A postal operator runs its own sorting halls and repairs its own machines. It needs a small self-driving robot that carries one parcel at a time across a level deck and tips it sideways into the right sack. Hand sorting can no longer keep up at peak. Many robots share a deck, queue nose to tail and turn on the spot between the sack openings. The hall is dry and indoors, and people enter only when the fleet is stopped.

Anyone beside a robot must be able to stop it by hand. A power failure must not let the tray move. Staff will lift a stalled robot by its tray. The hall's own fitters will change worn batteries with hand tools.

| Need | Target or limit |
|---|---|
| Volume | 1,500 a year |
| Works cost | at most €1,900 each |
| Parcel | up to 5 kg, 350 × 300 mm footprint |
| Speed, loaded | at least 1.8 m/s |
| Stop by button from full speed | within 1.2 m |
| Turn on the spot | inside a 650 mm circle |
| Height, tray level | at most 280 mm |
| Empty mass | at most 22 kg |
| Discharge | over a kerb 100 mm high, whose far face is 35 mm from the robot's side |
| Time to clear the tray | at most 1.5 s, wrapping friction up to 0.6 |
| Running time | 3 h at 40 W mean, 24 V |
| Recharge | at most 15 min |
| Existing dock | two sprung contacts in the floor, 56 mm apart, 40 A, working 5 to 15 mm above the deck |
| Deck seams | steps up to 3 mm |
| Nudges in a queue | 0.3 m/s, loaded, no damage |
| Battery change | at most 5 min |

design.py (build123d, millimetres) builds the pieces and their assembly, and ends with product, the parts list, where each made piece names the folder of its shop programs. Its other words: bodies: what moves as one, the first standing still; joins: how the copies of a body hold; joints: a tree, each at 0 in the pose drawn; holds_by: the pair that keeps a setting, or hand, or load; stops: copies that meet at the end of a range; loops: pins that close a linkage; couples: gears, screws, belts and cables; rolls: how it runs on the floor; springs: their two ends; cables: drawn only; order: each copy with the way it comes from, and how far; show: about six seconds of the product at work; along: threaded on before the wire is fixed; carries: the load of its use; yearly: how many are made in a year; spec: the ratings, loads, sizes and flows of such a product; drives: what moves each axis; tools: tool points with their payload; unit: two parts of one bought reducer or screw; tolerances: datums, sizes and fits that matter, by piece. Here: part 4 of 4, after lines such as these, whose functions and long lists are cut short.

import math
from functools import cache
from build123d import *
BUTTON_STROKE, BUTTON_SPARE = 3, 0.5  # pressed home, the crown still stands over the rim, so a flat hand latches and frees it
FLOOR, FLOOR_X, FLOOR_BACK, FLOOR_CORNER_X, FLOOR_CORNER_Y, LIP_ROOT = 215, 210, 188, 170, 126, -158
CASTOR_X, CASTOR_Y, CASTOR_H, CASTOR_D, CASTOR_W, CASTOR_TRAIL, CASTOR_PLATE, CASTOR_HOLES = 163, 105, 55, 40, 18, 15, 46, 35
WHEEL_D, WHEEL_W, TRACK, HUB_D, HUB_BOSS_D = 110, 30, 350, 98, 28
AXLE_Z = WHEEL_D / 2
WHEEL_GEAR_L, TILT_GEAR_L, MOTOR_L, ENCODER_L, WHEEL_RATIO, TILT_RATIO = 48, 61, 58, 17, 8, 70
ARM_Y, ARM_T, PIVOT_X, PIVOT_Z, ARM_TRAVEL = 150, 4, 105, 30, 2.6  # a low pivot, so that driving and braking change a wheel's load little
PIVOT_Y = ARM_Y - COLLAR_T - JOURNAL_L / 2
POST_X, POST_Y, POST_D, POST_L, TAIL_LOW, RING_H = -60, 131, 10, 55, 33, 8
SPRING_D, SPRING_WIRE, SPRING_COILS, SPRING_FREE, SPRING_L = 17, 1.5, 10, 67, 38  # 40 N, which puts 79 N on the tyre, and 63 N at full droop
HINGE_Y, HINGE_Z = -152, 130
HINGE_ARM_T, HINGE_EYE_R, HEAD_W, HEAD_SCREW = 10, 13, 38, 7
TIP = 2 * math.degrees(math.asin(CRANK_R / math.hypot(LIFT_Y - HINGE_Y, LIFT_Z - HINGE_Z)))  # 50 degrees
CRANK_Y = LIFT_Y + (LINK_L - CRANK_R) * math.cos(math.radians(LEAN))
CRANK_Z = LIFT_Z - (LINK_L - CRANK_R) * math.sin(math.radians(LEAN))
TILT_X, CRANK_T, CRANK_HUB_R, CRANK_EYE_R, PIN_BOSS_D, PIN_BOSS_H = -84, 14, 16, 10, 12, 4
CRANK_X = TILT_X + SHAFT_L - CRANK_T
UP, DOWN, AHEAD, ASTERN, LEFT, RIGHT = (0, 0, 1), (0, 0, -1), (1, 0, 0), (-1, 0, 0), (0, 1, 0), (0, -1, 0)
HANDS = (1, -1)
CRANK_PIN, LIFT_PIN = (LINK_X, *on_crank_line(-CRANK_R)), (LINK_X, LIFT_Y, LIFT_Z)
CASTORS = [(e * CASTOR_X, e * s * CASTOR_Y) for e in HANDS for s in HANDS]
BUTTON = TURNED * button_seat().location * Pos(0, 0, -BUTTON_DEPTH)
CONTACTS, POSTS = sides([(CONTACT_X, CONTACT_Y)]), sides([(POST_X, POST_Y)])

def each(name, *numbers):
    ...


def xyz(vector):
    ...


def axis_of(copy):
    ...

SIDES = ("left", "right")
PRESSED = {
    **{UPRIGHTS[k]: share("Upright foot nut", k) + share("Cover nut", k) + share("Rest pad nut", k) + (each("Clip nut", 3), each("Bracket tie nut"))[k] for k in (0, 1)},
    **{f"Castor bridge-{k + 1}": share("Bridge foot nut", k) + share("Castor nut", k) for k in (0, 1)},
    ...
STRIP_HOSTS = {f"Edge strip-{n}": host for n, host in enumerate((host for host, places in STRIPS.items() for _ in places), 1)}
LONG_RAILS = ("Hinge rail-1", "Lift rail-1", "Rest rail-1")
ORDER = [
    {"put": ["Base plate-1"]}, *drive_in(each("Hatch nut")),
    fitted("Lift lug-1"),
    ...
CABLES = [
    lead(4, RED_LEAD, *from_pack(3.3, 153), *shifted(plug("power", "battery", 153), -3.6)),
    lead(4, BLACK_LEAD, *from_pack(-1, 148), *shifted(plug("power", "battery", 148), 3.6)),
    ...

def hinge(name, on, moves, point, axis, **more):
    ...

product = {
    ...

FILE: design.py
    "joins": [
        # Bushes, dowels and tube plugs are pressed. The knurled inserts are melted in, clinch nuts and standoffs clinched, rivet nuts upset
        *[[insert, host, "press"] for host, inserts in PRESSED.items() for insert in inserts],
        *[[long, cross, "weld"] for long in LONG_RAILS for cross in each("Cross rail")],  # MIG, on the upright sides, so that the tray lies flat
        *[[f"Tyre-{n}", f"Wheel hub-{n}", "overmould"] for n in (1, 2)],
        *[[ring, "Base plate-1", "glue"] for ring in each("Droop stop")],
        *[[strip, host, "glue"] for strip, host in STRIP_HOSTS.items()],
        ["Battery pad-1", "Battery strap-1", "glue"], *[[brush, "Top cover-1", "glue"] for brush in each("Brush strip")],  # all self-adhesive, like the droop stops
        ["Tee lens-1", "Front panel-1", "glue"], ["Bar lens-1", "Rear panel-1", "glue"], ["Sensor window-1", "Front arch-1", "glue"], ["Button well-1", "Rear arch-1", "glue"],
    ],

    "joints": [
        *[joint for s, side in zip(HANDS, SIDES) for joint in (
            hinge(f"{side} suspension", "chassis", f"{side} arm", (PIVOT_X, s * PIVOT_Y, PIVOT_Z), LEFT, range=[-ARM_TRAVEL, ARM_TRAVEL], lifted=True),
            hinge(f"{side} wheel", f"{side} arm", f"{side} wheel", (0, s * TRACK / 2, AXLE_Z), LEFT),
            hinge(f"{side} rotor", f"{side} arm", f"{side} rotor", (0, s * (ARM_Y - WHEEL_GEAR_L), AXLE_Z), LEFT))],
        *[joint for n, (x, y) in enumerate(CASTORS, 1) for joint in (
            hinge(f"castor swivel {n}", "chassis", f"castor fork {n}", (x, y, CASTOR_H - 8), UP),
            hinge(f"castor wheel {n}", f"castor fork {n}", f"castor wheel {n}", (x - CASTOR_TRAIL, y, CASTOR_D / 2), LEFT))],
        hinge("crank", "chassis", "crank", (CRANK_X, CRANK_Y, CRANK_Z), ASTERN, range=[0, 180]),
        hinge("tilt rotor", "chassis", "tilt rotor", (TILT_X - TILT_GEAR_L, CRANK_Y, CRANK_Z), ASTERN),
        hinge("link", "crank", "link", CRANK_PIN, AHEAD),  # both rod ends are ball joints, which work here as hinges
        # The gap under the tray is open. The crank has its rated 18 N m only while the tray opens. The tray's weight shuts it: over the whole closing stroke the driver
        # may pull with 1 N m at most, creeps at 60 degrees a second over the last 90, and opens again when the crank lags. With the weight, that is 62 N on a hand
        # under the lift rail, 110 N on an 18 mm finger 50 from the hinge, and 190 N there at a gap of 12. Nobody may be on the deck while the fleet runs.
        # While the tray opens, the driver's torque limit follows the link's lever arm about the crank's axis, from 40 N m in mid-stroke down to 2 N m at dead centre.
        hinge("tray tilt", "chassis", "tray", (0, HINGE_Y, HINGE_Z), AHEAD, range=[0, round(TIP + 0.1, 1)]),
        # The stop button latches at one push and comes out at the next; its latch lies inside it.
        {"name": "stop button", "type": "slide", "on": "chassis", "moves": "stop button", "at": xyz(BUTTON.position), "axis": [-v for v in axis_of("Stop button-1")], "range": [0, BUTTON_STROKE],
         "holds_by": ["Stop button head-1", "Stop button-1"]},
    ],
    "loops": [{"between": ["link", "tray"], "at": xyz(LIFT_PIN), "axis": xyz(AHEAD)}],
    "stops": [{"joint": "tray tilt", "at": 0, "between": ["Rest rail-1", "Rest pad-1"]}, {"joint": "stop button", "at": BUTTON_STROKE, "between": ["Stop button head-1", "Stop button-1"]},
              *[stop for n, side in enumerate(SIDES, 1) for stop in (
                  {"joint": f"{side} suspension", "at": -ARM_TRAVEL, "between": [f"{side.title()} arm-1", f"Droop stop-{n}"]},
                  {"joint": f"{side} suspension", "at": ARM_TRAVEL, "between": [f"Wheel gearhead-{n}", f"Bump stop-{n}"]})]],
    "couples": [*[{"follows": f"{side} rotor", "drive": f"{side} wheel", "ratio": WHEEL_RATIO, "between": [f"Wheel motor rotor-{n}", f"Wheel gearhead shaft-{n}"], "unit": True} for n, side in enumerate(SIDES, 1)],
                {"follows": "tilt rotor", "drive": "crank", "ratio": TILT_RATIO, "between": ["Tilt motor rotor-1", "Tilt gearhead shaft-1"], "unit": True}],
    "springs": [{"copy": f"Wheel spring-{n}", "from": [f"{side} arm", [x, y, TAIL_LOW + ARM_T]], "to": ["chassis", [x, y, TAIL_LOW + ARM_T + SPRING_L]]} for n, (side, (x, y)) in enumerate(zip(SIDES, POSTS), 1)],
    # The wheels' ramps are set to 2 m/s2, which with a full load needs a friction of 0.32, and 0.42 with a wheel at full droop; the stop button's 2.4 m/s2 needs 0.40.
    # The wheels have no brake of their own: their motors stop them.
    "drives": [*[{"joint": f"{side} wheel", "by": [f"Wheel motor-{n}", f"Wheel motor rotor-{n}"], "rated": 2.3, "peak": 6, "speed": 2250, "brake": False} for n, side in enumerate(SIDES, 1)],
               {"joint": "crank", "by": ["Tilt motor-1", "Tilt motor rotor-1"], "rated": 18, "peak": 40, "speed": 257, "brake": True}],
    "tools": [{"on": "Tray-1", "at": [0, 0, FLOOR], "payload_kg": 5}],
    "carries": [{"on": ["Tray-1"], "newtons": 50}],
    "rolls": {"along": [1, 0, 0], "wheels": [*[[f"{side} wheel", f"Tyre-{n}"] for n, side in enumerate(SIDES, 1)], *[[f"castor wheel {n}", f"Castor wheel-{n}"] for n in range(1, 5)]]},
    "tolerances": {name: {"general": "ISO 2768-mK", "features": [{"at": [0, 0, z], "size": "H7", "ra": 1.6}]} for name, z in (("Pivot block", 0), ("Hinge arm", HINGE_ARM_T / 2), ("Crank", 3), ("Wheel hub", 0))},
    "cables": CABLES,
    "order": ORDER,
    "show": [{"light": True, "seconds": 0.3}, {"move": {"roll": 600}, "seconds": 1.6}, {"move": {"crank": 180}, "seconds": 0.9}, {"move": {"crank": 0}, "seconds": 1.9}, {"move": {"roll": 0}, "seconds": 1.6}],
    "spec": {"size": [514, 430, 253], "grams": 19000, "volts": 24, "watts": 40, "run_hours": 3},
}
